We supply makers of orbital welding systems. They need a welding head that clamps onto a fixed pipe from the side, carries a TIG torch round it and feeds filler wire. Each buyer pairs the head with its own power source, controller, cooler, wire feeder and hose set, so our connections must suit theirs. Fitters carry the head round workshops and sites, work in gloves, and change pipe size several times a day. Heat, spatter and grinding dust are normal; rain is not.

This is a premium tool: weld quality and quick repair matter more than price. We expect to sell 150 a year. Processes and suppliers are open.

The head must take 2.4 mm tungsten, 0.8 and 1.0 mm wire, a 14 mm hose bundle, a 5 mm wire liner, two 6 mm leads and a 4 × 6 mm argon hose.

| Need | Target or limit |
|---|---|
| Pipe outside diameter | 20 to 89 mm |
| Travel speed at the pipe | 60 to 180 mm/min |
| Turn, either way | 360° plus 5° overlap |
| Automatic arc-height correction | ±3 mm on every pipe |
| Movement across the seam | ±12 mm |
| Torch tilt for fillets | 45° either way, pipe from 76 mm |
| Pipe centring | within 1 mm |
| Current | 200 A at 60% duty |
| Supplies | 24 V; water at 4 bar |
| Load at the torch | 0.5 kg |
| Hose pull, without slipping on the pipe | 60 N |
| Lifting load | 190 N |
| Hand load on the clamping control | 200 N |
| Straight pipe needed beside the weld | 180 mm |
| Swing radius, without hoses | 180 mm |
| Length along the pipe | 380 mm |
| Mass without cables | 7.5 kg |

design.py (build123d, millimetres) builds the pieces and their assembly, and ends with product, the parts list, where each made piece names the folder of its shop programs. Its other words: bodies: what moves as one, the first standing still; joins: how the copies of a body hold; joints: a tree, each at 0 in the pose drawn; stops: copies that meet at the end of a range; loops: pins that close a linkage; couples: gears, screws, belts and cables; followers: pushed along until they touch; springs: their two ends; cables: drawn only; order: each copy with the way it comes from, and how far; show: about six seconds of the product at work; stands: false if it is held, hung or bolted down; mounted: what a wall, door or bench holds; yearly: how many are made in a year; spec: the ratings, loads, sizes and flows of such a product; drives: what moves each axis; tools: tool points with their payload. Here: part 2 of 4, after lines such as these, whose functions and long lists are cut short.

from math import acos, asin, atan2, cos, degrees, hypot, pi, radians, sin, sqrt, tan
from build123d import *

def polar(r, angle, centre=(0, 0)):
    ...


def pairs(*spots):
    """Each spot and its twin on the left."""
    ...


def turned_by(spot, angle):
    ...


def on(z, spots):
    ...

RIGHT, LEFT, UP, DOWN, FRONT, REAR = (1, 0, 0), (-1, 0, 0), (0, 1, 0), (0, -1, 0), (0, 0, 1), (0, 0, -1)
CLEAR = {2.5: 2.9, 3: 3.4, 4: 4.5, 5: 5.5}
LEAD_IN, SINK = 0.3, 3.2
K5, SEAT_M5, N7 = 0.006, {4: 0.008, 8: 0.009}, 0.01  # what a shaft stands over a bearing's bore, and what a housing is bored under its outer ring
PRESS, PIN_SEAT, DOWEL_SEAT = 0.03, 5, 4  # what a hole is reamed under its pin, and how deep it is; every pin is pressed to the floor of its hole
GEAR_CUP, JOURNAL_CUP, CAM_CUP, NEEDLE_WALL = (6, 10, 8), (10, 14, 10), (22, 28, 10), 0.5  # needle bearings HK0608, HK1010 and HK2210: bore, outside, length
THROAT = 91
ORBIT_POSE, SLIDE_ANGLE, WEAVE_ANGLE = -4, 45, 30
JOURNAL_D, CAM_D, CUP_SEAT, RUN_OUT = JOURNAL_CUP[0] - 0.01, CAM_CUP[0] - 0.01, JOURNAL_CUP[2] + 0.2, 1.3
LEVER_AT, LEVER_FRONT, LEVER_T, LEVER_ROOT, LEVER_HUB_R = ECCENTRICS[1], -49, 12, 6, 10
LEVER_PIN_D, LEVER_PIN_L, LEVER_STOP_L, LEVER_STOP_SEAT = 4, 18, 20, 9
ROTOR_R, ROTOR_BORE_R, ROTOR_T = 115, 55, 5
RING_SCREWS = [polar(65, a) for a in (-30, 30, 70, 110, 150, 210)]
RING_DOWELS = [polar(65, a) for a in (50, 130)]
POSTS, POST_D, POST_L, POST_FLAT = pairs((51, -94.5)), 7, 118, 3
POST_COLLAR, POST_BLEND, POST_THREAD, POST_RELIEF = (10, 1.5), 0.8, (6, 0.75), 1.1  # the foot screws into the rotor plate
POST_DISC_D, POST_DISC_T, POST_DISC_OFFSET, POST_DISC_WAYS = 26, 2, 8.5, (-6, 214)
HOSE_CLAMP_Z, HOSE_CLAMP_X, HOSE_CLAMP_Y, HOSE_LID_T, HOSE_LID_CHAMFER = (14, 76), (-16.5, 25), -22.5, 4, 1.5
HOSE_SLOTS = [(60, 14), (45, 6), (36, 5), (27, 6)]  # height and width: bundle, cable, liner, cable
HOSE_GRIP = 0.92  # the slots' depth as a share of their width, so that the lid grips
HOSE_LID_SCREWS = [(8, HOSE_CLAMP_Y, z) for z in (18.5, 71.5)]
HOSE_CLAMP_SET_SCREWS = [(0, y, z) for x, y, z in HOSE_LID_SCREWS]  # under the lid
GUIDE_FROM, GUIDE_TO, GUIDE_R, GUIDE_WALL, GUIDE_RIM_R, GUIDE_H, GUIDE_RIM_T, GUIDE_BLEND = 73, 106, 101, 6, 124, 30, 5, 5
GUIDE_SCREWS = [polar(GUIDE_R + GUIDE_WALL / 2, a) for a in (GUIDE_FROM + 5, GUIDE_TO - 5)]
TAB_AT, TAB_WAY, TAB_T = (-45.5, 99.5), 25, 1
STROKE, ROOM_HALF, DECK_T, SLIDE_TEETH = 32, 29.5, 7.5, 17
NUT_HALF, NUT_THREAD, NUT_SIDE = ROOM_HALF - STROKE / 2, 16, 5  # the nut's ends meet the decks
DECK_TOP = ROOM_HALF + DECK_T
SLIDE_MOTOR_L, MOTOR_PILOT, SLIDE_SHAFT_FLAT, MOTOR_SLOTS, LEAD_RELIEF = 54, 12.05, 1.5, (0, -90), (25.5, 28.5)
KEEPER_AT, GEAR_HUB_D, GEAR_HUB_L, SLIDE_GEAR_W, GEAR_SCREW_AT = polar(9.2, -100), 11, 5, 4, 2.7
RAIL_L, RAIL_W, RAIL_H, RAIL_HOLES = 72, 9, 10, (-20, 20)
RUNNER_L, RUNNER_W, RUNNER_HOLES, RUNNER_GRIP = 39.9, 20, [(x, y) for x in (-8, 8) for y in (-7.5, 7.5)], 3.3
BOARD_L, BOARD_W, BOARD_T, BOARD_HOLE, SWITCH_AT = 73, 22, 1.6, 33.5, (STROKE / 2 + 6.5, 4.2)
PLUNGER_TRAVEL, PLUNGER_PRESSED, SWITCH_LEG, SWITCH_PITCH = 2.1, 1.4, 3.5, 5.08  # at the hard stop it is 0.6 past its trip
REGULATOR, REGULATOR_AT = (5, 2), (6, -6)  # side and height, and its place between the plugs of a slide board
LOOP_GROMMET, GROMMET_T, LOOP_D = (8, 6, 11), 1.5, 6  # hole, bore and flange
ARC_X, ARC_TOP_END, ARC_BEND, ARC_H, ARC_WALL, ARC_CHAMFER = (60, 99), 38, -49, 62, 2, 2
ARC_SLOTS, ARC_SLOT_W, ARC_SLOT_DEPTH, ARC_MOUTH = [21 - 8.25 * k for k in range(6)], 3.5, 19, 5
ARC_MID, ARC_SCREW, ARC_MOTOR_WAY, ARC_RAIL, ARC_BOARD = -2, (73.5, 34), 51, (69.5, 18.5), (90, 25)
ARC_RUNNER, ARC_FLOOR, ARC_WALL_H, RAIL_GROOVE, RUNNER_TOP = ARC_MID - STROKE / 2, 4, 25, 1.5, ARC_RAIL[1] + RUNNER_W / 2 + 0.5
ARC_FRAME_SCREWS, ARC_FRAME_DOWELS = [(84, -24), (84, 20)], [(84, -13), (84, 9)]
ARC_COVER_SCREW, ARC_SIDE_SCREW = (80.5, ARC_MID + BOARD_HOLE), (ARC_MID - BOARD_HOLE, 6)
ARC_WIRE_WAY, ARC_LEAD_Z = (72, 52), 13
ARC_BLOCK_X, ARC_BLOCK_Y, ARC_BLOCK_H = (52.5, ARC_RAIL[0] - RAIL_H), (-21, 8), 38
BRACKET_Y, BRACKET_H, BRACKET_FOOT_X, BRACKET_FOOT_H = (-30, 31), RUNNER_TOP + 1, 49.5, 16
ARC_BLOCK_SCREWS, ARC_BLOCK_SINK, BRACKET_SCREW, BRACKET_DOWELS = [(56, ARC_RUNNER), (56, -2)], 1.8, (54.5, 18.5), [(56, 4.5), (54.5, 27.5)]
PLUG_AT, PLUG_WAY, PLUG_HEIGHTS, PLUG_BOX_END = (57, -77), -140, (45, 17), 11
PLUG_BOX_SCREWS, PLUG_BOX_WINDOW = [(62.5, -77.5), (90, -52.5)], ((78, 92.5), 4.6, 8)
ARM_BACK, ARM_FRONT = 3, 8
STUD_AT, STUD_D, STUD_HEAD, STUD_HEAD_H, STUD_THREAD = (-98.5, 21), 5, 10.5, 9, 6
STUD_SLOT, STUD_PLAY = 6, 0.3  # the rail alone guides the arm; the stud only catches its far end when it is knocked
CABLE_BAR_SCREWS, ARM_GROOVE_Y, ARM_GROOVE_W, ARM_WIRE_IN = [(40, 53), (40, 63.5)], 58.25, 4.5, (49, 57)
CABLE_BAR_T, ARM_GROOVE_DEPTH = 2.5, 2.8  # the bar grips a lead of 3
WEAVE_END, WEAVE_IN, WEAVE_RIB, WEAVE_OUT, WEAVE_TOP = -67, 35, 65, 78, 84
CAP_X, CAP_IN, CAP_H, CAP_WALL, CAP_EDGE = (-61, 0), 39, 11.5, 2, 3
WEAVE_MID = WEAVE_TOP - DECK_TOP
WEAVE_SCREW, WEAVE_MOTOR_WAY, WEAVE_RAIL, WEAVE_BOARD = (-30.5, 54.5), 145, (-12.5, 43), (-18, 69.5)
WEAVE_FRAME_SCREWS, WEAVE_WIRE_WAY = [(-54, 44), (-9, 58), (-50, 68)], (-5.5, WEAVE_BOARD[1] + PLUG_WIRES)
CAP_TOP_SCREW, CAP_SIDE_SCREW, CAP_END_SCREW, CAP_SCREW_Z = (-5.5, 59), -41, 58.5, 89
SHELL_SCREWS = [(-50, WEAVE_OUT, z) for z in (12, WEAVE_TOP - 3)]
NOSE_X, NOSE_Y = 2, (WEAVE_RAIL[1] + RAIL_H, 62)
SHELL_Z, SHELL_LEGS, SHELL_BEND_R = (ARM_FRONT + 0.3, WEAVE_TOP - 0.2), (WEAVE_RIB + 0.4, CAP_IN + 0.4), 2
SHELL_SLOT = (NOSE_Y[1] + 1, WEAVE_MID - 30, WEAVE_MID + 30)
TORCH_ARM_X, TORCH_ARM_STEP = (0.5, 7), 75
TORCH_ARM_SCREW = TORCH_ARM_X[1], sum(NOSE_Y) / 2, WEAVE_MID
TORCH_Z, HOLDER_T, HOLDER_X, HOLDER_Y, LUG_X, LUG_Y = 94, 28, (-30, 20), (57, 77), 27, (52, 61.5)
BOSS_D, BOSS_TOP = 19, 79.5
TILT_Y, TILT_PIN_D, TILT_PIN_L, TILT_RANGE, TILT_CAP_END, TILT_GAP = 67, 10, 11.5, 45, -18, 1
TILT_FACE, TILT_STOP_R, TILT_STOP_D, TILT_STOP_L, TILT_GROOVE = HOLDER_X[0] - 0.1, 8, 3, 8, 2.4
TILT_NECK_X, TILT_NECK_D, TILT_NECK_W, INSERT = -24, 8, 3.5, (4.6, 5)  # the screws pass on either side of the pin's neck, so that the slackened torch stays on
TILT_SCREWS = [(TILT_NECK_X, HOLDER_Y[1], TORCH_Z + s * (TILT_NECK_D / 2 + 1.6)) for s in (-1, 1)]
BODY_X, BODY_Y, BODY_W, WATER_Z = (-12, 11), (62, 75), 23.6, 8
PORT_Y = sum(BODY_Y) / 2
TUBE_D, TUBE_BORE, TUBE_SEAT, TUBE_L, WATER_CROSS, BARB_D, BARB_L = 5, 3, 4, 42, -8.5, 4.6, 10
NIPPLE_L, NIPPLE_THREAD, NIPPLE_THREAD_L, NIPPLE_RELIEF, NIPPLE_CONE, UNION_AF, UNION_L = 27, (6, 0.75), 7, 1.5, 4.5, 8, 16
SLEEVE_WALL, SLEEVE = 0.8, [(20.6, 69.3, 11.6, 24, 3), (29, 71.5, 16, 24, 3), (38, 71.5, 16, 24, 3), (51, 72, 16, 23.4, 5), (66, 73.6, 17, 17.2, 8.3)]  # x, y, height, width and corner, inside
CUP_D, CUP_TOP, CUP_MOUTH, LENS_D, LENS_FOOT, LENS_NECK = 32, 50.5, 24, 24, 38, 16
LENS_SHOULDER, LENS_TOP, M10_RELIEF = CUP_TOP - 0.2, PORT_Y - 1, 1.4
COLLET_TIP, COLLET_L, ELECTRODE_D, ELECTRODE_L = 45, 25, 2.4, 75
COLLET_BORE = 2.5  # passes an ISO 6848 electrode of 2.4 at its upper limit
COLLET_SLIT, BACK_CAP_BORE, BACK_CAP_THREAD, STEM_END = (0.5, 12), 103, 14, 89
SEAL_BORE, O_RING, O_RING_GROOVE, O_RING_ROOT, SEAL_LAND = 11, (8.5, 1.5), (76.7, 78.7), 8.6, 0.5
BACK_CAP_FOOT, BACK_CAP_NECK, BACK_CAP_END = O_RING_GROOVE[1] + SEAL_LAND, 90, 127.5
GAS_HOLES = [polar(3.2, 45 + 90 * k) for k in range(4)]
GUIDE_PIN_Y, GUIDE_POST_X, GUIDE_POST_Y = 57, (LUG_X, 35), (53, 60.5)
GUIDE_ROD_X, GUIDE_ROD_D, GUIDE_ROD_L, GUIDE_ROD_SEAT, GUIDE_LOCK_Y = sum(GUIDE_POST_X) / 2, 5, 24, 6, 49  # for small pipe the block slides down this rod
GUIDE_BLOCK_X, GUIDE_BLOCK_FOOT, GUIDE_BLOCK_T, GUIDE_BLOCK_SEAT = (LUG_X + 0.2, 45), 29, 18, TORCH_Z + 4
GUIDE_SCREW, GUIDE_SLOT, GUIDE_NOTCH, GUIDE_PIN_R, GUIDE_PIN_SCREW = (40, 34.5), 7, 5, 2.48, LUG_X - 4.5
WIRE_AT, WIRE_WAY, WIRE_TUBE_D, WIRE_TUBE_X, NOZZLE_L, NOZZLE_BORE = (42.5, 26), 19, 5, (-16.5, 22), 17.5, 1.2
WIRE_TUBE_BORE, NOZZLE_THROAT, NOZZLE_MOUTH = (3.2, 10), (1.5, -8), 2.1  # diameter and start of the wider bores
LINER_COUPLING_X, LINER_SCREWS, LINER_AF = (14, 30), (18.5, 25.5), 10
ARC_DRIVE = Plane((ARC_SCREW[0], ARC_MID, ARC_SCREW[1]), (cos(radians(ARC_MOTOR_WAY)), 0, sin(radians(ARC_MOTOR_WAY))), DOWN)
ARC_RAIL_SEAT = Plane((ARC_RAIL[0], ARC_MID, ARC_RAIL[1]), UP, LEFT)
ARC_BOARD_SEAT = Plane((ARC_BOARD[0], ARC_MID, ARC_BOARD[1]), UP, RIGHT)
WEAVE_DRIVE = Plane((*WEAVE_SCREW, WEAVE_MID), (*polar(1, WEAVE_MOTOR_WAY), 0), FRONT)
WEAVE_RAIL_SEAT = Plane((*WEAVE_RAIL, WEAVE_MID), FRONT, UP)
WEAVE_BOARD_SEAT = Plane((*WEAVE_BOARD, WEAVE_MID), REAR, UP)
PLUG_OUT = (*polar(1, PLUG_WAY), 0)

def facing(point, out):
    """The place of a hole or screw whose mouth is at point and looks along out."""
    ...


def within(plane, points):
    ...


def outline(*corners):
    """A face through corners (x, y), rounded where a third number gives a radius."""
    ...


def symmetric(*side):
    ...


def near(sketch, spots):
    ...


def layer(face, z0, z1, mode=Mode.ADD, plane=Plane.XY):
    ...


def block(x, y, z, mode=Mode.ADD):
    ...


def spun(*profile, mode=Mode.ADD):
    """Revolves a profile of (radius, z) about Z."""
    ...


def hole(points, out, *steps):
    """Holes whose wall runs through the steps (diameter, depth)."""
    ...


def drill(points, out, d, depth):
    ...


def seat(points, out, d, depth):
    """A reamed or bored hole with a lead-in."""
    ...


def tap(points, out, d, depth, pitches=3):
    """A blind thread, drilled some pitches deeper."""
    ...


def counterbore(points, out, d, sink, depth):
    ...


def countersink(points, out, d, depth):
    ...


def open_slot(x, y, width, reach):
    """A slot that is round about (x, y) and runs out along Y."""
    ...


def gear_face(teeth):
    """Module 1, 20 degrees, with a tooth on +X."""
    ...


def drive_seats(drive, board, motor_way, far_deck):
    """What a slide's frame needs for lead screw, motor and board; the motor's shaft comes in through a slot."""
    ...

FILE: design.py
def make_lever():
    neck = sqrt(LEVER_HUB_R**2 - LEVER_ROOT**2)
    with BuildPart() as lever:
        with BuildSketch() as plan:
            with BuildLine():
                ThreePointArc((-LEVER_ROOT, neck), (0, -LEVER_HUB_R), (LEVER_ROOT, neck))
                Polyline((LEVER_ROOT, neck), (LEVER_ROOT, 22), (2, 56))
                ThreePointArc((2, 56), (-18, 117), (-56, 162))
                Line((-56, 162), (-61, 156.5))
                ThreePointArc((-61, 156.5), (-25.5, 113), (-9.5, 56))
                Polyline((-9.5, 56), (-LEVER_ROOT, 22), (-LEVER_ROOT, neck))
            make_face()
            fillet(near(plan, [(-56, 162), (-61, 156.5), *pairs((LEVER_ROOT, neck))]), 2)
        extrude(amount=-LEVER_T)
        seat([(0, 0, 0)], FRONT, JOURNAL_D + 0.03, LEVER_T)
        drill([(LEVER_HUB_R, 0, -LEVER_T / 2)], RIGHT, LEVER_PIN_D, 2 * LEVER_HUB_R)
    return lever.part


# ---------------------------------------------------------------- rotor
def on_rotor(spots):
    """Spots of the slides' frame, on the rotor plate."""
    return [turned_by(s, SLIDE_ANGLE) for s in spots]


def make_rotor_plate():
    with BuildPart() as plate:
        with BuildSketch() as plan:
            Circle(ROTOR_R)
            Circle(ROTOR_BORE_R, mode=Mode.SUBTRACT)
            Rectangle(THROAT, ROTOR_R, align=(Align.CENTER, Align.MAX), mode=Mode.SUBTRACT)
            fillet(near(plan, pairs((THROAT / 2, -sqrt(ROTOR_R**2 - THROAT**2 / 4)))), 4)
        extrude(amount=-ROTOR_T)
        counterbore(on(0, RING_SCREWS), FRONT, 3, SINK, ROTOR_T)
        drill(on(0, RING_DOWELS), FRONT, 3.02, ROTOR_T)
        seat(on(0, on_rotor(ARC_FRAME_DOWELS)), FRONT, 3 - PRESS, DOWEL_SEAT)
        drill(on(0, POSTS), FRONT, POST_THREAD[0], ROTOR_T)
        drill(on(0, on_rotor(ARC_FRAME_SCREWS)), FRONT, 4, ROTOR_T)
        drill(on(0, on_rotor([TAB_AT])), FRONT, 2.5, ROTOR_T)
        countersink(on(-ROTOR_T, on_rotor([*GUIDE_SCREWS, *PLUG_BOX_SCREWS, STUD_AT])), REAR, 3, ROTOR_T)
    return plate.part


def make_hose_guide():
    outer, under = GUIDE_R + GUIDE_WALL, GUIDE_H - GUIDE_RIM_T
    with BuildPart() as guide:
        section = outline((GUIDE_R, 0), (outer, 0), (outer, under, GUIDE_BLEND), (GUIDE_RIM_R, under), (GUIDE_RIM_R, GUIDE_H), (GUIDE_R, GUIDE_H, GUIDE_BLEND))
        revolve(Plane.XZ.rotated((0, 0, GUIDE_FROM)) * section, Axis.Z, GUIDE_TO - GUIDE_FROM)
        tap(on(0, GUIDE_SCREWS), REAR, 3, 6)
    return guide.part


def make_index_tab():
    with BuildPart() as tab:
        layer(outline((-3, 5.5, 1), (3, 5.5, 1), (3, -14, 1), (-3, -14, 1)), 0, TAB_T)
        drill([(0, 0, TAB_T)], FRONT, CLEAR[2.5], TAB_T)
    return tab.part


def make_post():
    """Tightened to 8 N m, its collar stays down under 120 N at the tip."""
    r, tip, foot, thread_r = POST_D / 2, POST_L + POST_DISC_T + 5.5, 0.2 - ROTOR_T, POST_THREAD[0] / 2
    collar_r, collar_h = POST_COLLAR[0] / 2, POST_COLLAR[1]
    with BuildPart() as post:
        spun((0, foot), (thread_r - 0.4, foot), (thread_r, foot + 0.4), (thread_r, -POST_RELIEF), (thread_r - 0.5, -POST_RELIEF), (thread_r - 0.5, 0), (collar_r, 0), (collar_r, collar_h),
             (r, collar_h, POST_BLEND), (r, POST_L), (1.9, POST_L), (1.9, POST_L + 1.6), (2.5, POST_L + 1.6), (2.5, tip - 0.5), (2, tip), (0, tip))
        for s in (1, -1):  # spanner flats
            block((s * POST_FLAT, s * 4), (-4, 4), (POST_L - 12, POST_L - 4), Mode.SUBTRACT)
    return post.part


def make_post_disc():
    with BuildPart() as disc:
        with BuildSketch():
            with Locations((POST_DISC_OFFSET, 0)):
                Circle(POST_DISC_D / 2)
            Circle(2.6, mode=Mode.SUBTRACT)
        extrude(amount=POST_DISC_T)
    return disc.part


def make_hose_clamp():
    (x0, x1), y = HOSE_CLAMP_X, HOSE_CLAMP_Y
    with BuildPart() as clamp:
        layer(outline((x0, y), (x1, y), (x1, y + 1), (2.5, 7, 2), (-1.5, 7, 2), (-6.4, 2, 4), (x0, y + 1)), *HOSE_CLAMP_Z)
        with BuildSketch(Plane.YZ):
            for z, w in HOSE_SLOTS:
                with Locations((y, z)):
                    SlotOverall(2 * HOSE_GRIP * w, w)
        extrude(amount=x1, both=True, mode=Mode.SUBTRACT)
        drill([(0, 0, HOSE_CLAMP_Z[1])], FRONT, POST_D + 0.1, HOSE_CLAMP_Z[1])
        tap(HOSE_LID_SCREWS, DOWN, 3, 7)
        hole(HOSE_CLAMP_SET_SCREWS, DOWN, (CLEAR[5], 0), (CLEAR[5], 8), (5, 8), (5, -HOSE_CLAMP_Y))
    return clamp.part


def make_hose_lid():
    (x0, x1), (z0, z1) = HOSE_CLAMP_X, HOSE_CLAMP_Z
    with BuildPart() as lid:
        block((x0 + 0.5, x1 + 0.5), (HOSE_CLAMP_Y - HOSE_LID_T, HOSE_CLAMP_Y), (z0, z1))
        chamfer(lid.faces().sort_by(Axis.Y)[0].edges(), HOSE_LID_CHAMFER)
        countersink([(x, y - HOSE_LID_T, z) for x, y, z in HOSE_LID_SCREWS], DOWN, 3, HOSE_LID_T)
    return lid.part


# ---------------------------------------------------------------- the drive of either slide
def make_lead_screw():
    """M6 x 1; it locks itself, so the slides need no brake."""
    shoulder, top, (start, end) = DECK_TOP - 5, DECK_TOP + GEAR_HUB_L + SLIDE_GEAR_W, LEAD_RELIEF
    journal = (4 + K5) / 2
    with BuildPart() as screw:
        spun((0, -shoulder - 4.5), (1.7, -shoulder - 4.5), (journal, -shoulder - 4.2), (journal, -shoulder), (2.35, -shoulder), (3, 0.65 - shoulder), (3, start), (2.3, start),
             (2.3, end), (3, end), (3, shoulder), (journal, shoulder), (journal, top - 0.3), (1.7, top), (0, top))
        block((-3, 3), (SLIDE_SHAFT_FLAT, 3), (DECK_TOP + 0.5, top), Mode.SUBTRACT)
    return screw.part


def make_slide_gear():
    r = GEAR_HUB_D / 2
    with BuildPart() as gear:
        spun((0, 0), (3.25, 0), (3.25, 0.4), (r, 0.4), (r, GEAR_HUB_L), (0, GEAR_HUB_L))
        layer(gear_face(SLIDE_TEETH), GEAR_HUB_L, GEAR_HUB_L + SLIDE_GEAR_W)
        seat([(0, 0, 0)], REAR, 4.03, GEAR_HUB_L + SLIDE_GEAR_W)
        drill([(0, r, GEAR_SCREW_AT)], UP, 3, r)
    return gear.part


def make_slide_board():
    with BuildPart() as board:
        with BuildSketch():
            Rectangle(BOARD_L, BOARD_W)
            with Locations(*pairs((BOARD_HOLE, 0))):
                Circle(1.35, mode=Mode.SUBTRACT)
        extrude(amount=BOARD_T)
    return board.part


# ---------------------------------------------------------------- arc-height module
def make_arc_frame():
    near_end, far_end, (wire_x, wire_z) = ARC_MID - DECK_TOP, ARC_MID + DECK_TOP, ARC_WIRE_WAY
    roof, outer, edge, face = ARC_H - ARC_WALL, ARC_X[1] - ARC_WALL - 0.2, ARC_BOARD[0], ARC_RAIL[0] - RAIL_GROOVE
    with BuildPart() as frame:
        gear_deck = outline((64, 0), (outer, 0), (outer, 11), (edge, 11, 3.2), (edge, 41, 3.2), (outer, 41), (outer, roof), (64, roof))
        layer(gear_deck, -near_end - DECK_T, -near_end, plane=Plane.XZ)
        block((65.5, edge), (far_end - DECK_T, far_end), (0, roof))
        block((face, edge), (near_end, far_end), (0, ARC_WALL_H))
        block((ARC_X[0], face), (near_end, far_end), (0, RUNNER_TOP), Mode.SUBTRACT)  # the runner passes under the decks
        block((face, ARC_RAIL[0]), (near_end, far_end), [ARC_RAIL[1] + s * (RAIL_W / 2 + 0.02) for s in (-1, 1)], Mode.SUBTRACT)  # this groove aligns the rail
        x, y0, y1 = ARC_RAIL[0] + 6, ARC_MID - ROOM_HALF, ARC_MID + ROOM_HALF
        layer(outline((x, y0, 6.5), (edge, y0), (edge, y1), (x, y1, 6.5)), ARC_FLOOR, ARC_WALL_H, Mode.SUBTRACT)
        drive_seats(ARC_DRIVE, ARC_BOARD_SEAT, MOTOR_SLOTS[0], DECK_T)
        drill(within(ARC_RAIL_SEAT, [(x, 0, 0) for x in RAIL_HOLES]), LEFT, 3, 6)
        drill(on(ARC_FLOOR, ARC_FRAME_SCREWS), FRONT, CLEAR[4], ARC_FLOOR)
        drill(on(ARC_FLOOR, ARC_FRAME_DOWELS), FRONT, 3.02, ARC_FLOOR)
        tap(on(roof, [ARC_COVER_SCREW]), FRONT, 3, 5)
        tap([(outer, *ARC_SIDE_SCREW)], RIGHT, 3, 5)
        # the weave's lead is laid into both decks from above, with its plug and grommet on it
        room = LOOP_GROMMET[2] / 2 + 0.3
        layer(open_slot(wire_x, wire_z, 4.5, 20), -y0, -near_end, Mode.SUBTRACT, Plane.XZ)
        layer(open_slot(wire_x, wire_z, LOOP_GROMMET[0], 20), -far_end, -y1, Mode.SUBTRACT, Plane.XZ)
        layer(outline((ARC_X[0], wire_z - room), (wire_x + room, wire_z - room, room), (wire_x + room, ARC_H), (ARC_X[0], ARC_H)), -far_end, -y1 - GROMMET_T, Mode.SUBTRACT, Plane.XZ)
    return frame.part


def make_arc_cover():
    (x0, x1), wall = ARC_X, ARC_WALL
    with BuildPart() as cover:
        layer(outline((x0, ARC_BEND), (x1, ARC_BEND), (x1, ARC_TOP_END, 3), (x0, ARC_TOP_END, 3)), 0.3, ARC_H)
        chamfer([e for e in cover.faces().sort_by(Axis.Z)[-1].edges() if e.center().Y > ARC_BEND + 1], ARC_CHAMFER)
        layer(outline((x0 + wall, ARC_BEND), (x1 - wall, ARC_BEND), (x1 - wall, ARC_TOP_END - wall, 6.5), (x0 + wall, ARC_TOP_END - wall, 6.5)), 0, ARC_H - wall, Mode.SUBTRACT)
        y0, y1 = [ARC_MID + s * (RAIL_L / 2 + 0.5) for s in (-1, 1)]
        layer(outline((y0, 0), (y1, 0), (y1, ARC_BLOCK_H + 1, 4.5), (y0, ARC_BLOCK_H + 1, 4.5)), x0, x0 + ARC_MOUTH, Mode.SUBTRACT, Plane.YZ)  # the way of runner and block
        with Locations(*[((x0 + x1) / 2, y, ARC_H) for y in ARC_SLOTS]):  # cooling slots over the motor
            Box(2 * (x1 - x0), ARC_SLOT_W, 2 * ARC_SLOT_DEPTH, mode=Mode.SUBTRACT)
        drill(on(ARC_H, [ARC_COVER_SCREW]), FRONT, CLEAR[3], wall)
        drill([(x1, *ARC_SIDE_SCREW)], RIGHT, CLEAR[3], wall)
        layer(open_slot(*ARC_WIRE_WAY, LOOP_D + 1, -ARC_H), -ARC_TOP_END, 2 * wall - ARC_TOP_END, Mode.SUBTRACT, Plane.XZ)  # it goes down over the weave's lead
    return cover.part


def make_plug_box():
    (x0, x1), top = ARC_X, ARC_BEND - 0.1
    ends = [polar(PLUG_BOX_END, PLUG_WAY + a, PLUG_AT) for a in (90, -90)]
    wall = polar(-8, PLUG_WAY, PLUG_AT)
    with BuildPart() as box:
        layer(outline((x0, top), (x1, top), (*ends[0], 3), (*ends[1], 3)), 0, ARC_H)
        chamfer([e for e in box.faces().sort_by(Axis.Z)[-1].edges() if e.center().Y < top - 0.1], ARC_CHAMFER)
        layer(outline((68, top), (86, top), (86, -60, 6.5), (*polar(8.5, PLUG_WAY + 90, wall), 6.5), (*polar(8.5, PLUG_WAY - 90, wall), 6.5), (68, -58)),
              0, ARC_H - ARC_WALL - 4, Mode.SUBTRACT)
        across, depth, height = PLUG_BOX_WINDOW
        with BuildSketch(Plane.XZ.offset(-top)), Locations((sum(across) / 2, ARC_LEAD_Z + 0.5)):  # way of the arc's lead
            RectangleRounded(across[1] - across[0], height, 3.2)
        extrude(amount=depth, mode=Mode.SUBTRACT)
        drill([(*PLUG_AT, z) for z in PLUG_HEIGHTS], PLUG_OUT, 16, 13)  # M16 x 1 for the sockets
        tap(on(0, PLUG_BOX_SCREWS), REAR, 3, 6)
    return box.part


def make_arc_block():
    """The nut of the arc slide; its step butts against the bracket."""
    (x0, x1), (y0, y1), (sx, sz), side = ARC_BLOCK_X, ARC_BLOCK_Y, ARC_SCREW, NUT_SIDE
    start, end = ARC_RUNNER - NUT_HALF, ARC_RUNNER + NUT_HALF
    with BuildPart() as slide:
        block((x0, x1), (y0, y1), (BRACKET_H, ARC_BLOCK_H))
        layer(outline((x1, y0), (sx - side, y0, 3.2), (sx - side, start), (sx + side, start), (sx + side, end), (x1, end)), sz - side, ARC_BLOCK_H)
        layer(outline((sx + side - 2, ARC_BLOCK_H), (sx + side, ARC_BLOCK_H - 2), (sx + side, ARC_BLOCK_H)), -end, -start, Mode.SUBTRACT, Plane.XZ)  # clears the motor
        block((sx + side, ARC_BOARD[0] - 1), (ARC_RUNNER - 1.5, ARC_RUNNER + 1.5), (sz - side - 1.5, sz - 1.5))  # works the limit switches
        hole([(sx, start, sz)], DOWN, (6.4, 0), (6.4, 2 * NUT_HALF - NUT_THREAD), (6, 2 * NUT_HALF - NUT_THREAD), (6, 2 * NUT_HALF))
        tap(on(BRACKET_H, ARC_BLOCK_SCREWS), REAR, 3, 5.6, 1.8)
    return slide.part


def make_arm_bracket():
    """Stands between runner and arm, which it holds over 45 mm by three screws and two dowels."""
    (x0, x1), (y0, y1), knee = ARC_BLOCK_X, BRACKET_Y, ARC_BLOCK_Y[1]
    with BuildPart() as bracket:
        block((x0, x1), (y0, knee), (ARM_FRONT, BRACKET_H))
        layer(outline((x0, knee), (x1, knee), (x1, y1, 1), (BRACKET_FOOT_X, y1, 3), (BRACKET_FOOT_X, knee + 6, 3)), ARM_FRONT, BRACKET_FOOT_H)
        counterbore([(x0, ARC_RUNNER + a, ARC_RAIL[1] + b) for a, b in RUNNER_HOLES], LEFT, 3, x1 - x0 - RUNNER_GRIP, x1 - x0)
        for a, b in RUNNER_HOLES[::2]:  # the rear screws' heads lie in notches
            layer(open_slot(ARC_RUNNER + a, ARC_RAIL[1] + b, 6.4, -10), x0, x1 - RUNNER_GRIP, Mode.SUBTRACT, Plane.YZ)
        drill(on(BRACKET_H, ARC_BLOCK_SCREWS), FRONT, 3.2, BRACKET_H - ARM_FRONT)
        tap(on(ARM_FRONT, [BRACKET_SCREW]), REAR, 4, 6, 1.6)
        seat(on(ARM_FRONT, BRACKET_DOWELS), REAR, 3 - PRESS, DOWEL_SEAT)
    return bracket.part


def in_weave(spots):
    """Spots of the weave module's frame, in the slides' frame."""
    return [turned_by(s, WEAVE_ANGLE) for s in spots]


def make_arm():
    inner_end, inner_start, outer_start, outer_end = in_weave([(-62, WEAVE_IN), (0, WEAVE_IN), (0, WEAVE_OUT), (CAP_X[0], WEAVE_OUT)])
    x1, way, bend = ARC_BLOCK_X[1], in_weave([WEAVE_WIRE_WAY])[0], (-32, ARM_GROOVE_Y)
    with BuildPart() as arm:
        with BuildSketch(Plane.XY.offset(ARM_BACK)) as plan:
            with BuildLine():
                ThreePointArc((-13, 33.5), (28, 21), (51, -10))
                Polyline((51, -10), (51, BRACKET_Y[0]), (x1 + 2, BRACKET_Y[0]), (x1 + 2, 0), (x1, 2), (x1, ARC_TOP_END + 1), (84, ARC_TOP_END + 1), (84, 55), (68, 69), (36, 76), (30, 63), (-30, 63),
                         outer_start, outer_end, (-104.5, 26), (-104.5, -17), (-79, -17), inner_end, inner_start, (-13, 33.5))
            make_face()
            fillet(near(plan, [(x1, ARC_TOP_END + 1), (84, ARC_TOP_END + 1), (84, 55), (36, 76), (-104.5, -17), (-79, -17)]), 3)
            fillet(near(plan, [(68, 69), (30, 63), (-30, 63), (-104.5, 26)]), 8)
            with Locations((STUD_AT[0], STUD_AT[1] - STROKE / 2)):
                SlotCenterToCenter(STROKE, STUD_SLOT, rotation=90, mode=Mode.SUBTRACT)
            with Locations((sum(ARM_WIRE_IN) / 2, ARM_GROOVE_Y)):  # the plug of the weave's lead passes both slots
                SlotCenterToCenter(ARM_WIRE_IN[1] - ARM_WIRE_IN[0], LOOP_D + 0.5, mode=Mode.SUBTRACT)
            SlotCenterPoint(((way[0] + bend[0]) / 2, (way[1] + bend[1]) / 2), way, 5, mode=Mode.SUBTRACT)
        extrude(amount=ARM_FRONT - ARM_BACK)
        with BuildSketch(Plane.XY.offset(ARM_BACK)):  # groove for the weave's lead
            with Locations(((ARM_WIRE_IN[0] + bend[0]) / 2, ARM_GROOVE_Y)):
                SlotCenterToCenter(ARM_WIRE_IN[0] - bend[0], ARM_GROOVE_W)
        extrude(amount=ARM_GROOVE_DEPTH, mode=Mode.SUBTRACT)
        counterbore(on(ARM_FRONT, CABLE_BAR_SCREWS), FRONT, 2.5, 1.4, 5)
        counterbore(on(ARM_BACK, ARC_BLOCK_SCREWS), REAR, 3, ARC_BLOCK_SINK, 5)
        seat(on(ARM_FRONT, BRACKET_DOWELS), FRONT, 3.02, 5)
        countersink(on(ARM_BACK, [BRACKET_SCREW, *in_weave(WEAVE_FRAME_SCREWS)]), REAR, 4, 5)
    return arm.part


def make_cable_bar():
    (x, y0), (x, y1) = CABLE_BAR_SCREWS
    with BuildPart() as bar:
        with BuildSketch():
            SlotCenterPoint((x, (y0 + y1) / 2), (x, y1), 7)
        extrude(amount=CABLE_BAR_T)
        drill(on(CABLE_BAR_T, CABLE_BAR_SCREWS), FRONT, 2.5, CABLE_BAR_T)
    return bar.part


def make_arm_stud():
    r, head, under = STUD_D / 2, STUD_HEAD / 2, ARM_FRONT + STUD_PLAY
    with BuildPart() as stud:
        spun((0, 0), (r, 0), (r, under), (head, under), (head, under + STUD_HEAD_H - 0.5), (head - 0.5, under + STUD_HEAD_H), (0, under + STUD_HEAD_H))
        tap([(0, 0, 0)], REAR, 3, STUD_THREAD)
    return stud.part


def make_stud_washer():
    with BuildPart() as washer:  # the arm's far end lands on it
        spun((STUD_D / 2 + 0.1, 0), (5, 0), (5, ARM_BACK - STUD_PLAY), (STUD_D / 2 + 0.1, ARM_BACK - STUD_PLAY))
    return washer.part


# ---------------------------------------------------------------- weave module
def make_weave_frame():
    x0, x1, y1 = CAP_X[0] + CAP_WALL + 0.2, -CAP_WALL - 0.2, WEAVE_OUT - CAP_WALL - 0.2
    post_top = WEAVE_TOP + CAP_H - CAP_WALL
    with BuildPart() as frame:
        plan = outline((WEAVE_END, WEAVE_IN, 8), (0, WEAVE_IN, 1), (0, CAP_IN), (x1, CAP_IN), (x1, WEAVE_BOARD[1]), (-31, WEAVE_BOARD[1], 4.2), (-35, y1),
                       (x0, y1, 2.5), (x0, WEAVE_RIB), (WEAVE_END, WEAVE_RIB, 1))
        layer(plan, ARM_FRONT, WEAVE_TOP)
        z0, z1 = WEAVE_MID - ROOM_HALF, WEAVE_MID + ROOM_HALF
        layer(outline((x0 - 1, z0, 4.2), (1, z0), (1, z1), (x0 - 1, z1, 4.2)), -WEAVE_OUT, -WEAVE_RAIL[1], Mode.SUBTRACT, Plane.XZ)
        pad = WEAVE_RAIL[0] - 6
        layer(outline((x0 - 1, z0, 4.2), (pad, z0, 4.2), (pad, z1, 4.2), (x0 - 1, z1, 4.2)), -WEAVE_RAIL[1], -CAP_IN, Mode.SUBTRACT, Plane.XZ)
        side, low, high = WEAVE_RAIL[0] - RUNNER_W / 2 - 0.8, WEAVE_RAIL[1] - 0.2, NOSE_Y[0] + 0.8
        for deck in ((ARM_FRONT, z0), (z1, WEAVE_TOP)):  # the runner passes under the decks
            layer(outline((side, low, 2.1), (1, low), (1, high), (side, high, 2.1)), *deck, Mode.SUBTRACT)
        with BuildSketch(Plane.XY.offset(WEAVE_TOP)):  # posts for the cap's screws
            with Locations(CAP_TOP_SCREW):
                RectangleRounded(2 * (x1 - CAP_TOP_SCREW[0]), 6.6, 1)
            with Locations((CAP_SIDE_SCREW, CAP_IN + CAP_WALL + 2.2)):
                RectangleRounded(6, 4, 0.5)
            with Locations((x0 + 1.7, CAP_END_SCREW)):
                RectangleRounded(3.4, 6, 0.5)
        extrude(amount=post_top - WEAVE_TOP)
        drive_seats(WEAVE_DRIVE, WEAVE_BOARD_SEAT, MOTOR_SLOTS[1], WEAVE_MID - ROOM_HALF - ARM_FRONT)
        tap(within(WEAVE_RAIL_SEAT, [(x, 0, 0) for x in RAIL_HOLES]), UP, 3, 5.8, 1.8)
        tap(on(post_top, [CAP_TOP_SCREW]), FRONT, 3, 5)
        drill([(CAP_SIDE_SCREW, CAP_IN + CAP_WALL + 0.2, CAP_SCREW_Z)], DOWN, 2.5, 4)
        drill([(x0, CAP_END_SCREW, CAP_SCREW_Z)], LEFT, 2.5, 3.4)
        tap([(x, y1, z) for x, y, z in SHELL_SCREWS], UP, 2.5, 3.5)
        drill(on(ARM_FRONT, WEAVE_FRAME_SCREWS), REAR, 4, 10)
    return frame.part


def make_weave_cap():
    (x0, x1), top, wall = CAP_X, WEAVE_TOP + CAP_H, CAP_WALL
    with BuildPart() as cap:
        with BuildSketch(Plane.XY.offset(WEAVE_TOP + 0.1)):
            with Locations(((x0 + x1) / 2, (CAP_IN + WEAVE_OUT) / 2)):
                RectangleRounded(x1 - x0, WEAVE_OUT - CAP_IN, 4)
        extrude(amount=CAP_H - 0.1)
        fillet(cap.faces().sort_by(Axis.Z)[-1].edges(), CAP_EDGE)
        with BuildSketch(Plane.XY.offset(WEAVE_TOP)):
            with Locations(((x0 + x1) / 2, (CAP_IN + WEAVE_OUT) / 2)):
                RectangleRounded(x1 - x0 - 2 * wall, WEAVE_OUT - CAP_IN - 2 * wall, 3.2)
        extrude(amount=CAP_H - wall, mode=Mode.SUBTRACT)
        drill(on(top, [CAP_TOP_SCREW]), FRONT, CLEAR[3], wall)
        drill([(CAP_SIDE_SCREW, CAP_IN, CAP_SCREW_Z)], DOWN, CLEAR[2.5], wall)
        drill([(x0, CAP_END_SCREW, CAP_SCREW_Z)], LEFT, CLEAR[2.5], wall)
    return cap.part


def make_weave_shell():
    (x0, x1), t, r = CAP_X, CAP_WALL, SHELL_BEND_R
    with BuildPart() as shell:
        layer(outline((x0, SHELL_LEGS[0]), (x0, WEAVE_OUT, r + t), (x1, WEAVE_OUT, r + t), (x1, SHELL_LEGS[1]), (x1 - t, SHELL_LEGS[1]),
                      (x1 - t, WEAVE_OUT - t, r), (x0 + t, WEAVE_OUT - t, r), (x0 + t, SHELL_LEGS[0])), *SHELL_Z)
        block((x1 - t, x1), (CAP_IN, SHELL_SLOT[0]), SHELL_SLOT[1:], Mode.SUBTRACT)  # the slide block's way
        drill(SHELL_SCREWS, UP, CLEAR[2.5], t)
    return shell.part


def make_weave_block():
    (sx, sy), (y0, y1), side = WEAVE_SCREW, NOSE_Y, NUT_SIDE
    finger, flank = WEAVE_BOARD[0] - SWITCH_AT[1], WEAVE_RAIL[0] - RUNNER_W / 2 - 3
    with BuildPart() as slide:
        layer(outline((NOSE_X, y0), (NOSE_X, y1), (sx, y1), (sx - side, y1 - side), (sx - side, sy - side), (flank, sy - side), (flank, y0)), WEAVE_MID - NUT_HALF, WEAVE_MID + NUT_HALF)
        block((finger - 2.5, finger + 2.5), (y1, WEAVE_BOARD[1] - 1), (WEAVE_MID - 1.5, WEAVE_MID + 1.5))  # works the limit switches
        hole([(sx, sy, WEAVE_MID + NUT_HALF)], FRONT, (6.4, 0), (6.4, 2 * NUT_HALF - NUT_THREAD), (6, 2 * NUT_HALF - NUT_THREAD), (6, 2 * NUT_HALF))
        counterbore([(WEAVE_RAIL[0] + b, y1, WEAVE_MID + a) for a, b in RUNNER_HOLES], UP, 3, y1 - y0 - RUNNER_GRIP, y1 - y0)
        tap([(NOSE_X, *TORCH_ARM_SCREW[1:])], RIGHT, 5, 12.5)
    return slide.part


# ---------------------------------------------------------------- torch
def make_torch_arm():
    """Its foot has a groove for the weave block's nose"""
    face, turn, (x0, x1) = TILT_FACE, radians(WEAVE_ANGLE), TORCH_ARM_X
    foot = [(x0, 42), (x1 - 2.5, 42), (x1, 47), (x1, WEAVE_OUT), (x0, WEAVE_OUT)]
    low, high, end = NOSE_Y[0] - 0.02, NOSE_Y[1] + 0.02, WEAVE_MID + NUT_HALF + 4.2
    heel = (face, (x0 + 1 - face * cos(turn)) / sin(turn))
    toe = in_weave([(x0, heel[1] * cos(turn) - face * sin(turn))])[0]
    r, neck = TILT_PIN_D / 2 - 0.025, [TILT_NECK_X + s * TILT_NECK_W / 2 - face for s in (-1, 1)]
    with BuildPart() as arm:
        layer(outline(*in_weave(foot)), WEAVE_MID - 17, TORCH_ARM_STEP)
        layer(outline(heel, (face, HOLDER_Y[1] - 3.5), in_weave([(x0, WEAVE_OUT)])[0], toe), TORCH_Z - 26, TORCH_Z + 8)
        layer(outline((low, 0), (high, 0), (high, end, 4.2), (low, end, 4.2)), 0, NOSE_X, Mode.SUBTRACT, Plane.YZ.rotated((0, 0, WEAVE_ANGLE)))
        pin = outline((0, 0), (r, 0), (r, neck[0]), (TILT_NECK_D / 2, neck[0]), (TILT_NECK_D / 2, neck[1]), (r, neck[1]), (r, TILT_PIN_L - 0.5), (r - 0.5, TILT_PIN_L), (0, TILT_PIN_L))
        revolve(facing((face, TILT_Y, TORCH_Z), RIGHT) * (Plane.XZ * pin), Axis((face, TILT_Y, TORCH_Z), RIGHT))
        drill([(face, TILT_Y, TORCH_Z - TILT_STOP_R)], RIGHT, TILT_STOP_D - PRESS, TILT_STOP_L - TILT_GROOVE + 0.1)
        countersink([(*in_weave([TORCH_ARM_SCREW[:2]])[0], WEAVE_MID)], (*polar(1, WEAVE_ANGLE), 0), 5, x1 - NOSE_X)
    return arm.part

def tilt_seat():
    """The pin's bore and the stop's way, half in the holder and half in its cap."""
    x = HOLDER_X[0]
    way = Edge.make_three_point_arc(*[polar(TILT_STOP_R, s * TILT_RANGE - 90, (TILT_Y, TORCH_Z)) for s in (-1, 0, 1)])
    drill([(x, TILT_Y, TORCH_Z)], LEFT, TILT_PIN_D, TILT_CAP_END - x)
    with BuildSketch(Plane.YZ.offset(x)) as groove:
        SlotArc(way, TILT_STOP_D + 0.2)
    extrude(groove.sketch, amount=TILT_GROOVE, mode=Mode.SUBTRACT)


def make_tilt_cap():
    """Its screws stand close to the pin; at 0.5 N m they hold the torch against 4 N m."""
    y0, y1 = TILT_Y + TILT_GAP / 2, HOLDER_Y[1]
    with BuildPart() as cap:
        block((HOLDER_X[0], TILT_CAP_END), (y0, y1), (TORCH_Z - HOLDER_T / 2, TORCH_Z + HOLDER_T / 2))
        tilt_seat()
        counterbore(TILT_SCREWS, UP, 3, SINK, y1 - y0)
    return cap.part


def make_torch_holder():
    (x0, x1), (y0, y1), step, split_y = HOLDER_X, HOLDER_Y, TILT_CAP_END + 0.2, TILT_Y - TILT_GAP / 2
    with BuildPart() as holder:
        layer(outline((x0, split_y), (x0, y0 + 5), (x0 + 1.6, y0), (12, y0, 3.2), (15, LUG_Y[0], 1), (LUG_X, LUG_Y[0]), (LUG_X, LUG_Y[1]), (x1, LUG_Y[1], 3.2), (x1, y1, 4), (step, y1), (step, split_y)),
              TORCH_Z - HOLDER_T / 2, TORCH_Z + HOLDER_T / 2)
        with Locations(facing((0, y1, TORCH_Z), UP)):
            Cylinder(BOSS_D / 2, BOSS_TOP - y1, align=(Align.CENTER, Align.CENTER, Align.MIN))
        hole([(0, LUG_Y[0], TORCH_Z)], DOWN, (CUP_D + 1, 0), (CUP_D + 1, y0 - LUG_Y[0]), (LENS_NECK + 0.2, y0 - LUG_Y[0]), (LENS_NECK + 0.2, BODY_Y[0] - LUG_Y[0] + 1))
        seat([(0, BOSS_TOP, TORCH_Z)], UP, SEAL_BORE, BOSS_TOP - BODY_Y[1])  # the back cap's O-ring slides in here
        with BuildSketch(Plane.YZ.offset(BODY_X[0] - 0.2)):  # the torch body slides in here
            with Locations((PORT_Y + 0.05, TORCH_Z)):
                RectangleRounded(BODY_Y[1] - BODY_Y[0] + 0.1, BODY_W + 0.2, 4.2)
        extrude(amount=LUG_X - BODY_X[0] + 1, mode=Mode.SUBTRACT)
        tilt_seat()
        hole([(x, y0, z) for x, y, z in TILT_SCREWS], DOWN, (INSERT[0] - 0.05, 0), (INSERT[0] - 0.05, INSERT[1]), (CLEAR[3], INSERT[1]), (CLEAR[3], split_y - y0))
        seat([(LUG_X, GUIDE_PIN_Y, TORCH_Z)], RIGHT, 5, 8.5)
        drill([(GUIDE_PIN_SCREW, GUIDE_PIN_Y, TORCH_Z - HOLDER_T / 2)], REAR, 3, HOLDER_T / 2)
    return holder.part


def make_torch_body():
    """Water goes in by one outer port, crosses behind the collet and leaves with the current by the other; argon takes the middle one."""
    x0, x1 = BODY_X
    with BuildPart() as body:
        with BuildSketch(Plane.YZ.offset(x0)):
            with Locations((PORT_Y, TORCH_Z)):
                RectangleRounded(BODY_Y[1] - BODY_Y[0], BODY_W, 4.2)
        extrude(amount=x1 - x0)
        drill([(0, BODY_Y[1], TORCH_Z)], UP, 10, BODY_Y[1] - BODY_Y[0])  # M10 x 1 for gas lens and back cap
        hole([(x1, PORT_Y, TORCH_Z + s * WATER_Z) for s in (-1, 1)], RIGHT, (TUBE_D + 0.05, 0), (TUBE_D + 0.05, TUBE_SEAT), (3, TUBE_SEAT), (3, x1 - WATER_CROSS + 1.5))
        hole([(x1, PORT_Y, TORCH_Z)], RIGHT, (TUBE_D + 0.05, 0), (TUBE_D + 0.05, TUBE_SEAT), (2, TUBE_SEAT), (2, x1))
        hole([(WATER_CROSS, PORT_Y, TORCH_Z + BODY_W / 2)], FRONT, (3.55, 0), (3.55, 1.5), (2.5, 1.5), (2.5, BODY_W / 2 + WATER_Z))
    return body.part


def make_torch_tube():
    """For argon hose of 4 x 6, which is wire-tied behind the barb, beyond the unions' nuts."""
    with BuildPart() as tube:
        spun((TUBE_BORE / 2, 0), (TUBE_D / 2, 0), (TUBE_D / 2, TUBE_L - BARB_L), (2, TUBE_L - BARB_L), (2, TUBE_L - 3), (BARB_D / 2, TUBE_L - 3), (1.9, TUBE_L), (TUBE_BORE / 2, TUBE_L))
    return tube.part


def make_torch_nipple():
    """M6 x 0.75 with a cone seat, for the union of the water hose or of the water-cooled power cable"""
    r, start, bore = NIPPLE_THREAD[0] / 2, NIPPLE_L - NIPPLE_THREAD_L, TUBE_BORE / 2
    with BuildPart() as nipple:
        spun((bore, 0), (TUBE_D / 2, 0), (TUBE_D / 2, TUBE_SEAT), (r, TUBE_SEAT), (r, start - NIPPLE_RELIEF), (r - 0.5, start - NIPPLE_RELIEF), (r - 0.5, start), (r, start),
             (r, NIPPLE_L - 0.4), (r - 0.4, NIPPLE_L), (NIPPLE_CONE / 2, NIPPLE_L), (bore, NIPPLE_L - NIPPLE_CONE / 2 + bore))
    return nipple.part


def make_torch_plug():
    with BuildPart() as plug:
        spun((0, 0), (1.55, 0), (1.75, 0.2), (1.75, 1.5), (0, 1.5))
    return plug.part


def make_gas_lens():
    """Its neck is screwed down on the torch body, metal on metal, and takes current and heat across that face."""
    r, neck, seat_y, top = LENS_D / 2, LENS_NECK / 2, BODY_Y[0], LENS_TOP
    with BuildPart() as lens:
        spun((10, LENS_FOOT), (r - 1, LENS_FOOT), (r, LENS_FOOT + 1), (r, LENS_SHOULDER), (neck, LENS_SHOULDER), (neck, seat_y - LEAD_IN), (neck - LEAD_IN, seat_y), (4.3, seat_y), (4.3, seat_y + M10_RELIEF),
             (5, seat_y + M10_RELIEF), (5, top - 0.6), (4.4, top), (3.3, top), (3.3, COLLET_TIP + 2), (2.6, COLLET_TIP + 2), (1.45, COLLET_TIP), (1.45, COLLET_TIP - 1),
             (9, COLLET_TIP - 1), (9, LENS_FOOT + 2), (10, LENS_FOOT + 2))
        drill(on(COLLET_TIP - 1, GAS_HOLES), REAR, 1.5, 5)
    return lens.part


def make_collet():
    r, top = COLLET_BORE / 2, COLLET_TIP + COLLET_L
    with BuildPart() as collet:
        spun((r, COLLET_TIP), (1.45, COLLET_TIP), (2.6, COLLET_TIP + 2), (2.6, top - 0.3), (2.3, top), (r, top))
        block((-COLLET_SLIT[0] / 2, COLLET_SLIT[0] / 2), (-3, 3), (COLLET_TIP, COLLET_TIP + COLLET_SLIT[1]), Mode.SUBTRACT)
    return collet.part


def make_insulator():
    r, bore, top = CUP_D / 2, LENS_NECK / 2 + 0.1, HOLDER_Y[0]
    with BuildPart() as insulator:
        spun((bore, CUP_TOP), (r, CUP_TOP), (r, top, 3), (bore, top))
    return insulator.part


def make_cap_stem():
    """Presses the collet into its seat, and seals radially wherever that leaves it; M10 x 1 in the torch body, M6 in the cap"""
    foot, (low, high), land, root = COLLET_TIP + COLLET_L, O_RING_GROOVE, SEAL_BORE / 2 - 0.1, O_RING_ROOT / 2
    under, collar = low - SEAL_LAND, BACK_CAP_FOOT
    with BuildPart() as stem:
        spun((1.5, foot), (4.4, foot), (5, foot + 0.6), (5, under - M10_RELIEF), (4.3, under - M10_RELIEF), (4.3, under), (land, under), (land, low), (root, low), (root, high), (land, high), (land, collar),
             (2.3, collar), (2.3, collar + 2), (3, collar + 2), (3, STEM_END - 0.6), (2.4, STEM_END), (1.5, STEM_END))
    return stem.part


def make_back_cap():
    foot, nose, collar = BACK_CAP_FOOT, SEAL_BORE / 2 - 0.1, BOSS_TOP + 0.8
    with BuildPart() as cap:
        spun((0, foot), (nose, foot), (nose, collar), (6.5, collar), (6.5, BACK_CAP_NECK), (5.5, BACK_CAP_NECK + 1), (3.7, BACK_CAP_END, 1.5), (0, BACK_CAP_END))
        tap([(0, 0, foot)], REAR, 6, BACK_CAP_THREAD, 2)
        drill([(0, 0, foot)], REAR, 3, BACK_CAP_BORE - foot)
    return cap.part


# ---------------------------------------------------------------- wire guide
def make_guide_post():
    with BuildPart() as post:
        block(GUIDE_POST_X, GUIDE_POST_Y, (TORCH_Z - 5, TORCH_Z + 5))
        with Locations(facing((LUG_X, GUIDE_PIN_Y, TORCH_Z), LEFT)):
            Cylinder(GUIDE_PIN_R, 8, align=(Align.CENTER, Align.CENTER, Align.MIN))
        seat([(GUIDE_ROD_X, GUIDE_POST_Y[0], TORCH_Z)], DOWN, GUIDE_ROD_D - PRESS, GUIDE_ROD_SEAT)
    return post.part


def make_guide_block():
    (x0, x1), y0, y1 = GUIDE_BLOCK_X, GUIDE_BLOCK_FOOT, GUIDE_POST_Y[0]
    back, front = TORCH_Z - GUIDE_BLOCK_T / 2, TORCH_Z + GUIDE_BLOCK_T / 2
    with BuildPart() as guide:
        layer(outline((x0, y0, 1), (x1, y0, 1), (x1, y1, 4), (x0, y1)), back, front)
        layer(outline((35.5, y0), (x1, y0), (x1, 49), (35.5, 49, 3.2)), back, GUIDE_BLOCK_SEAT, Mode.SUBTRACT)
        block((x0, 35.5), (y0, y0 + GUIDE_NOTCH), (TORCH_Z - 3, TORCH_Z + 3), Mode.SUBTRACT)  # the tube rises into this notch
        with BuildSketch(Plane.XY.offset(GUIDE_BLOCK_SEAT)):  # sets the wire's height
            with Locations((GUIDE_SCREW[0], GUIDE_SCREW[1] + GUIDE_SLOT / 2)):
                SlotCenterToCenter(GUIDE_SLOT, CLEAR[3], rotation=90)
        extrude(amount=front - GUIDE_BLOCK_SEAT, mode=Mode.SUBTRACT)
        seat([(GUIDE_ROD_X, y1, TORCH_Z)], UP, GUIDE_ROD_D + 0.03, y1 - y0)
        drill([(GUIDE_ROD_X, GUIDE_LOCK_Y, back)], REAR, 4, GUIDE_BLOCK_T / 2)
    return guide.part


def along_wire(spots):
    """Spots of the slides' frame, in the wire guide's."""
    return [turned_by((x - WIRE_AT[0], y - WIRE_AT[1]), -WIRE_WAY) for x, y in spots]


def make_nozzle_clamp():
    heel, left, right, toe = along_wire([(35.7, 27), (35.7, 39), (44.5, 39), (44.5, 32)])
    with BuildPart() as clamp:
        layer(outline((heel[0], -4), (-3.5, -4), (-3.5, -7, 1), (3.5, -7, 1), (3.5, -4), (5, -4), (5, 4.5), toe, (*right, 2), (*left, 2), heel), -4, 4)
        drill([(5, 0, 0)], RIGHT, WIRE_TUBE_D + 0.1, 14)
        drill([(0, -7, 0)], DOWN, 4, 7)
        drill(on(4, along_wire([GUIDE_SCREW])), FRONT, 3, 8)
    return clamp.part


def make_wire_tube():
    r, length, (bore, start) = WIRE_TUBE_D / 2, WIRE_TUBE_X[1] - WIRE_TUBE_X[0], WIRE_TUBE_BORE
    with BuildPart() as tube:
        spun((1.5, 0), (r, 0), (r, length - 0.3), (r - 0.3, length), (bore / 2, length), (bore / 2, start), (1.25, start - 0.13), (1.25, 6), (1.5, 6))
    return tube.part


def make_wire_nozzle():
    """For wire of 0.8 and 1.0 mm."""
    r, (bore, start) = WIRE_TUBE_D / 2, NOZZLE_THROAT
    with BuildPart() as nozzle:
        spun((NOZZLE_BORE / 2, -NOZZLE_L), (1.4, -NOZZLE_L), (r, -6), (r, 0), (1.15, 0), (1.15, 1), (1.5, 1), (1.5, 4.7), (1.2, 5),
             (NOZZLE_MOUTH / 2, 5), (bore / 2, 4.5), (bore / 2, start), (NOZZLE_BORE / 2, start - 0.05))
    return nozzle.part


def make_liner_coupling():
    x0, x1 = LINER_COUPLING_X
    with BuildPart() as coupling:
        with BuildSketch(Plane.YZ.offset(x0)):
            RegularPolygon(LINER_AF / 2, 6, major_radius=False)
        extrude(amount=x1 - x0)
        drill([(x1, 0, 0)], RIGHT, WIRE_TUBE_D + 0.1, x1 - x0)
        drill([(x, 0, LINER_AF / 2) for x in LINER_SCREWS], FRONT, 3, LINER_AF / 2)
    return coupling.part


# ---------------------------------------------------------------- bought parts
def make_screw(kind, d, length):
    """ISO 4762 cap, ISO 7380 button, ISO 10642 countersunk or ISO 4026 set screw."""
    r, tip = d / 2, 0.12 * d
    shank = [(0, -length), (r - tip, -length), (r, tip - length)]
    cap = {2.5: 2.25, 3: 2.75, 4: 3.5, 5: 4.25}[d]
    button, dome = {2.5: (2.35, 1.4), 3: (2.85, 1.65), 4: (3.8, 2.2), 5: (4.75, 2.75)}[d]
    head, top, key = {
        "cap": ([(r, 0), (cap, 0), (cap, 0.9 * d), (cap - 0.1 * d, d)], d, 0.8 * d),
        "button": ([(r, 0), (button, 0), (button, 0.15 * dome), (0.8 * button, 0.65 * dome), (0.48 * button, dome)], dome, 0.62 * d),
        "sunk": ([(r, r - 1.12 * d), (1.12 * d, 0)], 0, 0.62 * d),
        "set": ([(r, 0)], 0, 0.5 * d)}[kind]
    with BuildPart() as screw:
        spun(*shank, *head, (0, top))
        with BuildSketch(Plane.XY.offset(top)):
            RegularPolygon(key / 2, 6, major_radius=False)
        extrude(amount=-(0.55 if kind == "cap" else 0.38) * d, mode=Mode.SUBTRACT)
    return screw.part


def make_dome_nut():
    with BuildPart() as nut:
        with BuildSketch():
            RegularPolygon(4, 6, major_radius=False)
        extrude(amount=4)
        spun((0, 4), (3.8, 4), (3.8, 10, 3.7), (0, 10))
        drill([(0, 0, 0)], REAR, 5, 6)
    return nut.part


def make_pin(d, length):
    with BuildPart() as pin:
        spun((0, 0), (0.4 * d, 0), (d / 2, 0.1 * d), (d / 2, length - 0.1 * d), (0.4 * d, length), (0, length))
    return pin.part


def make_spring_pin():
    r, wall = LEVER_PIN_D / 2, 0.8
    with BuildPart() as pin:
        with Locations((0, 0, -LEVER_PIN_L / 2)):
            Cylinder(r, LEVER_PIN_L)
            chamfer(pin.edges().filter_by(GeomType.CIRCLE), 0.75, wall / 2)
            Cylinder(r - wall, LEVER_PIN_L, mode=Mode.SUBTRACT)
        block((-0.24, 0.24), (-LEVER_PIN_D, 0), (-LEVER_PIN_L, 0), Mode.SUBTRACT)
    return pin.part


def make_ring(bore, outside, width):
    """A bearing's ring, a bush, a shim or a washer."""
    with BuildPart() as ring:
        spun((bore / 2, 0), (outside / 2, 0), (outside / 2, width), (bore / 2, width))
    return ring.part


def make_needle_cup(bore, outside, length):
    needle = (outside - bore) / 2 - NEEDLE_WALL
    with BuildPart() as cup:
        Cylinder(outside / 2, length)
        fillet(cup.edges().filter_by(GeomType.CIRCLE), 0.8 * NEEDLE_WALL)
        Cylinder(outside / 2 - NEEDLE_WALL, length - 2 * NEEDLE_WALL, mode=Mode.SUBTRACT)
        Cylinder(bore / 2 + 0.2 * needle, length, mode=Mode.SUBTRACT)
    return cup.part


def make_needles(bore, outside, length):
    needle, room = (outside - bore) / 2 - NEEDLE_WALL, length - 2 * NEEDLE_WALL
    middle = (bore + needle) / 2
    with BuildPart() as needles:
        Cylinder(middle + 0.25 * needle, room - 0.2)
        Cylinder(middle - 0.2 * needle, room, mode=Mode.SUBTRACT)
        with PolarLocations(middle, int(4.8 * middle / needle)):
            Cylinder(needle / 2 - 0.01, room - 0.4 * needle - 0.6)
    return needles.part


def make_insert():
    """Its flange lies under the holder, so that the screw draws it in."""
    r, length = INSERT[0] / 2, INSERT[1]
    with BuildPart() as insert:
        spun((1.5, 0.6), (r + 0.5, 0.6), (r + 0.5, 0), (r, 0), (r, 0.3 - length), (r - 0.3, -length), (1.5, -length))
    return insert.part


def make_union():
    """Nut, cone and crimped ferrule; the nipple's end is z = 0."""
    r, bore = NIPPLE_THREAD[0] / 2, TUBE_BORE / 2
    with BuildPart() as union:
        with BuildSketch(Plane.XY.offset(1 - NIPPLE_THREAD_L)):
            RegularPolygon(UNION_AF / 2, 6, major_radius=False)
        extrude(amount=NIPPLE_THREAD_L + 3)
        spun((0, 0), (3.5, 0), (3.5, UNION_L), (0, UNION_L))
        spun((0, -NIPPLE_THREAD_L), (r, -NIPPLE_THREAD_L), (r, 0), (NIPPLE_CONE / 2, 0), (bore, bore - NIPPLE_CONE / 2), (bore, 6), (3, 6), (3, UNION_L), (0, UNION_L), mode=Mode.SUBTRACT)
    return union.part


def make_sleeve():
    """Shrunk over the live unions and the bundle's end."""
    with BuildPart() as sleeve:
        for wall, mode in ((SLEEVE_WALL, Mode.ADD), (0, Mode.SUBTRACT)):
            for x, y, height, width, corner in SLEEVE:
                with BuildSketch(Plane.YZ.offset(x)), Locations((y, TORCH_Z)):
                    RectangleRounded(height + 2 * wall, width + 2 * wall, corner + wall)
            loft(ruled=True, mode=mode)
    return sleeve.part


def make_o_ring():
    with BuildPart() as ring:
        Torus(sum(O_RING) / 2, O_RING[1] / 2)
    return ring.part


def make_gearmotor(d, gear_l, can_d, length, boss_d, shaft_d, holes, thread):
    """Gearhead, motor and encoder; the front face is z = 0."""
    with BuildPart() as motor:
        spun((0, -5), (shaft_d / 2 + 0.05, -5), (shaft_d / 2 + 0.05, 2), (boss_d / 2, 2), (boss_d / 2, 0), (d / 2, 0), (d / 2, -gear_l), (can_d / 2, -gear_l),
             (can_d / 2, 10 - length), (can_d / 2 - 0.5, 10 - length), (can_d / 2 - 0.5, -length), (0, -length))
        drill(on(0, holes), FRONT, thread, 6)
    return motor.part


def make_motor_shaft(d, length, flat, flat_l):
    with BuildPart() as shaft:
        spun((0, -5), (d / 2, -5), (d / 2, length - 0.4), (d / 2 - 0.4, length), (0, length))
        block((flat, d), (-d, d), (length - flat_l, length), Mode.SUBTRACT)
    return shaft.part


def rail_section(play):
    r = RAIL_W / 2 + play
    side = [(r, -play), (r, 2.9), (r - 0.8, 3.8), (r - 0.8, 4.4), (r, 5.2), (r, 6.5 + play)]
    return symmetric(*side)


def make_rail():
    with BuildPart() as rail:
        layer(rail_section(0), -RAIL_L / 2, RAIL_L / 2, plane=Plane.YZ)
        hole([(x, 0, 6.5) for x in (0, *RAIL_HOLES)], FRONT, (6, 0), (6, 3.5), (3.5, 3.5), (3.5, 6.5))
    return rail.part


def make_runner():
    end, side = RUNNER_L / 2, RUNNER_W / 2
    with BuildPart() as runner:
        block((5 - end, end - 5), (-side, side), (2, RAIL_H))
        block((-end, end), (0.3 - side, side - 0.3), (2, RAIL_H - 0.4))
        layer(rail_section(0.03), -end, end, Mode.SUBTRACT, Plane.YZ)
        drill(on(RAIL_H, RUNNER_HOLES), FRONT, 3, 3.5)
    return runner.part


def make_limit_switch():
    """It lies on the board, its plunger toward -x."""
    with BuildPart() as switch:
        block((-4, 2.5), (-6.65, 6.65), (0, 5.3))
        drill([(-4, 0, 2.9)], LEFT, 1.7, 4)
        with Locations(*[(SWITCH_LEG, k * SWITCH_PITCH, 0.25) for k in (-1, 0, 1)]):
            Box(2, 1.2, 0.5)
    return switch.part


def make_regulator():
    side, height = REGULATOR
    with BuildPart() as regulator:
        block((-side / 2, side / 2), (-side / 2, side / 2), (0, height))
    return regulator.part


def make_plunger():
    with BuildPart() as plunger:
        with Locations(facing((-6.4, 0, 2.9), RIGHT)):
            Cylinder(0.8, 4.1, align=(Align.CENTER, Align.CENTER, Align.MIN))
    return plunger.part


def make_grommet(hole_d, bore, flange_d):
    """The wall lies between z = 0 and z = -GROMMET_T."""
    t, flange = GROMMET_T, flange_d / 2
    with BuildPart() as grommet:
        spun((bore / 2, t), (flange, t, 0.6), (flange, 0, 0.6), (hole_d / 2, 0), (hole_d / 2, -t), (flange, -t, 0.6), (flange, -2 * t, 0.6), (bore / 2, -2 * t))
    return grommet.part


def make_rod(d, length):
    """The home switch, its magnet or its plug, or a knob's ball plunger, which is drawn with its ball pushed in."""
    with BuildPart() as rod:
        spun((0, 0), (d / 2, 0), (d / 2, -length), (0, -length))
    return rod.part
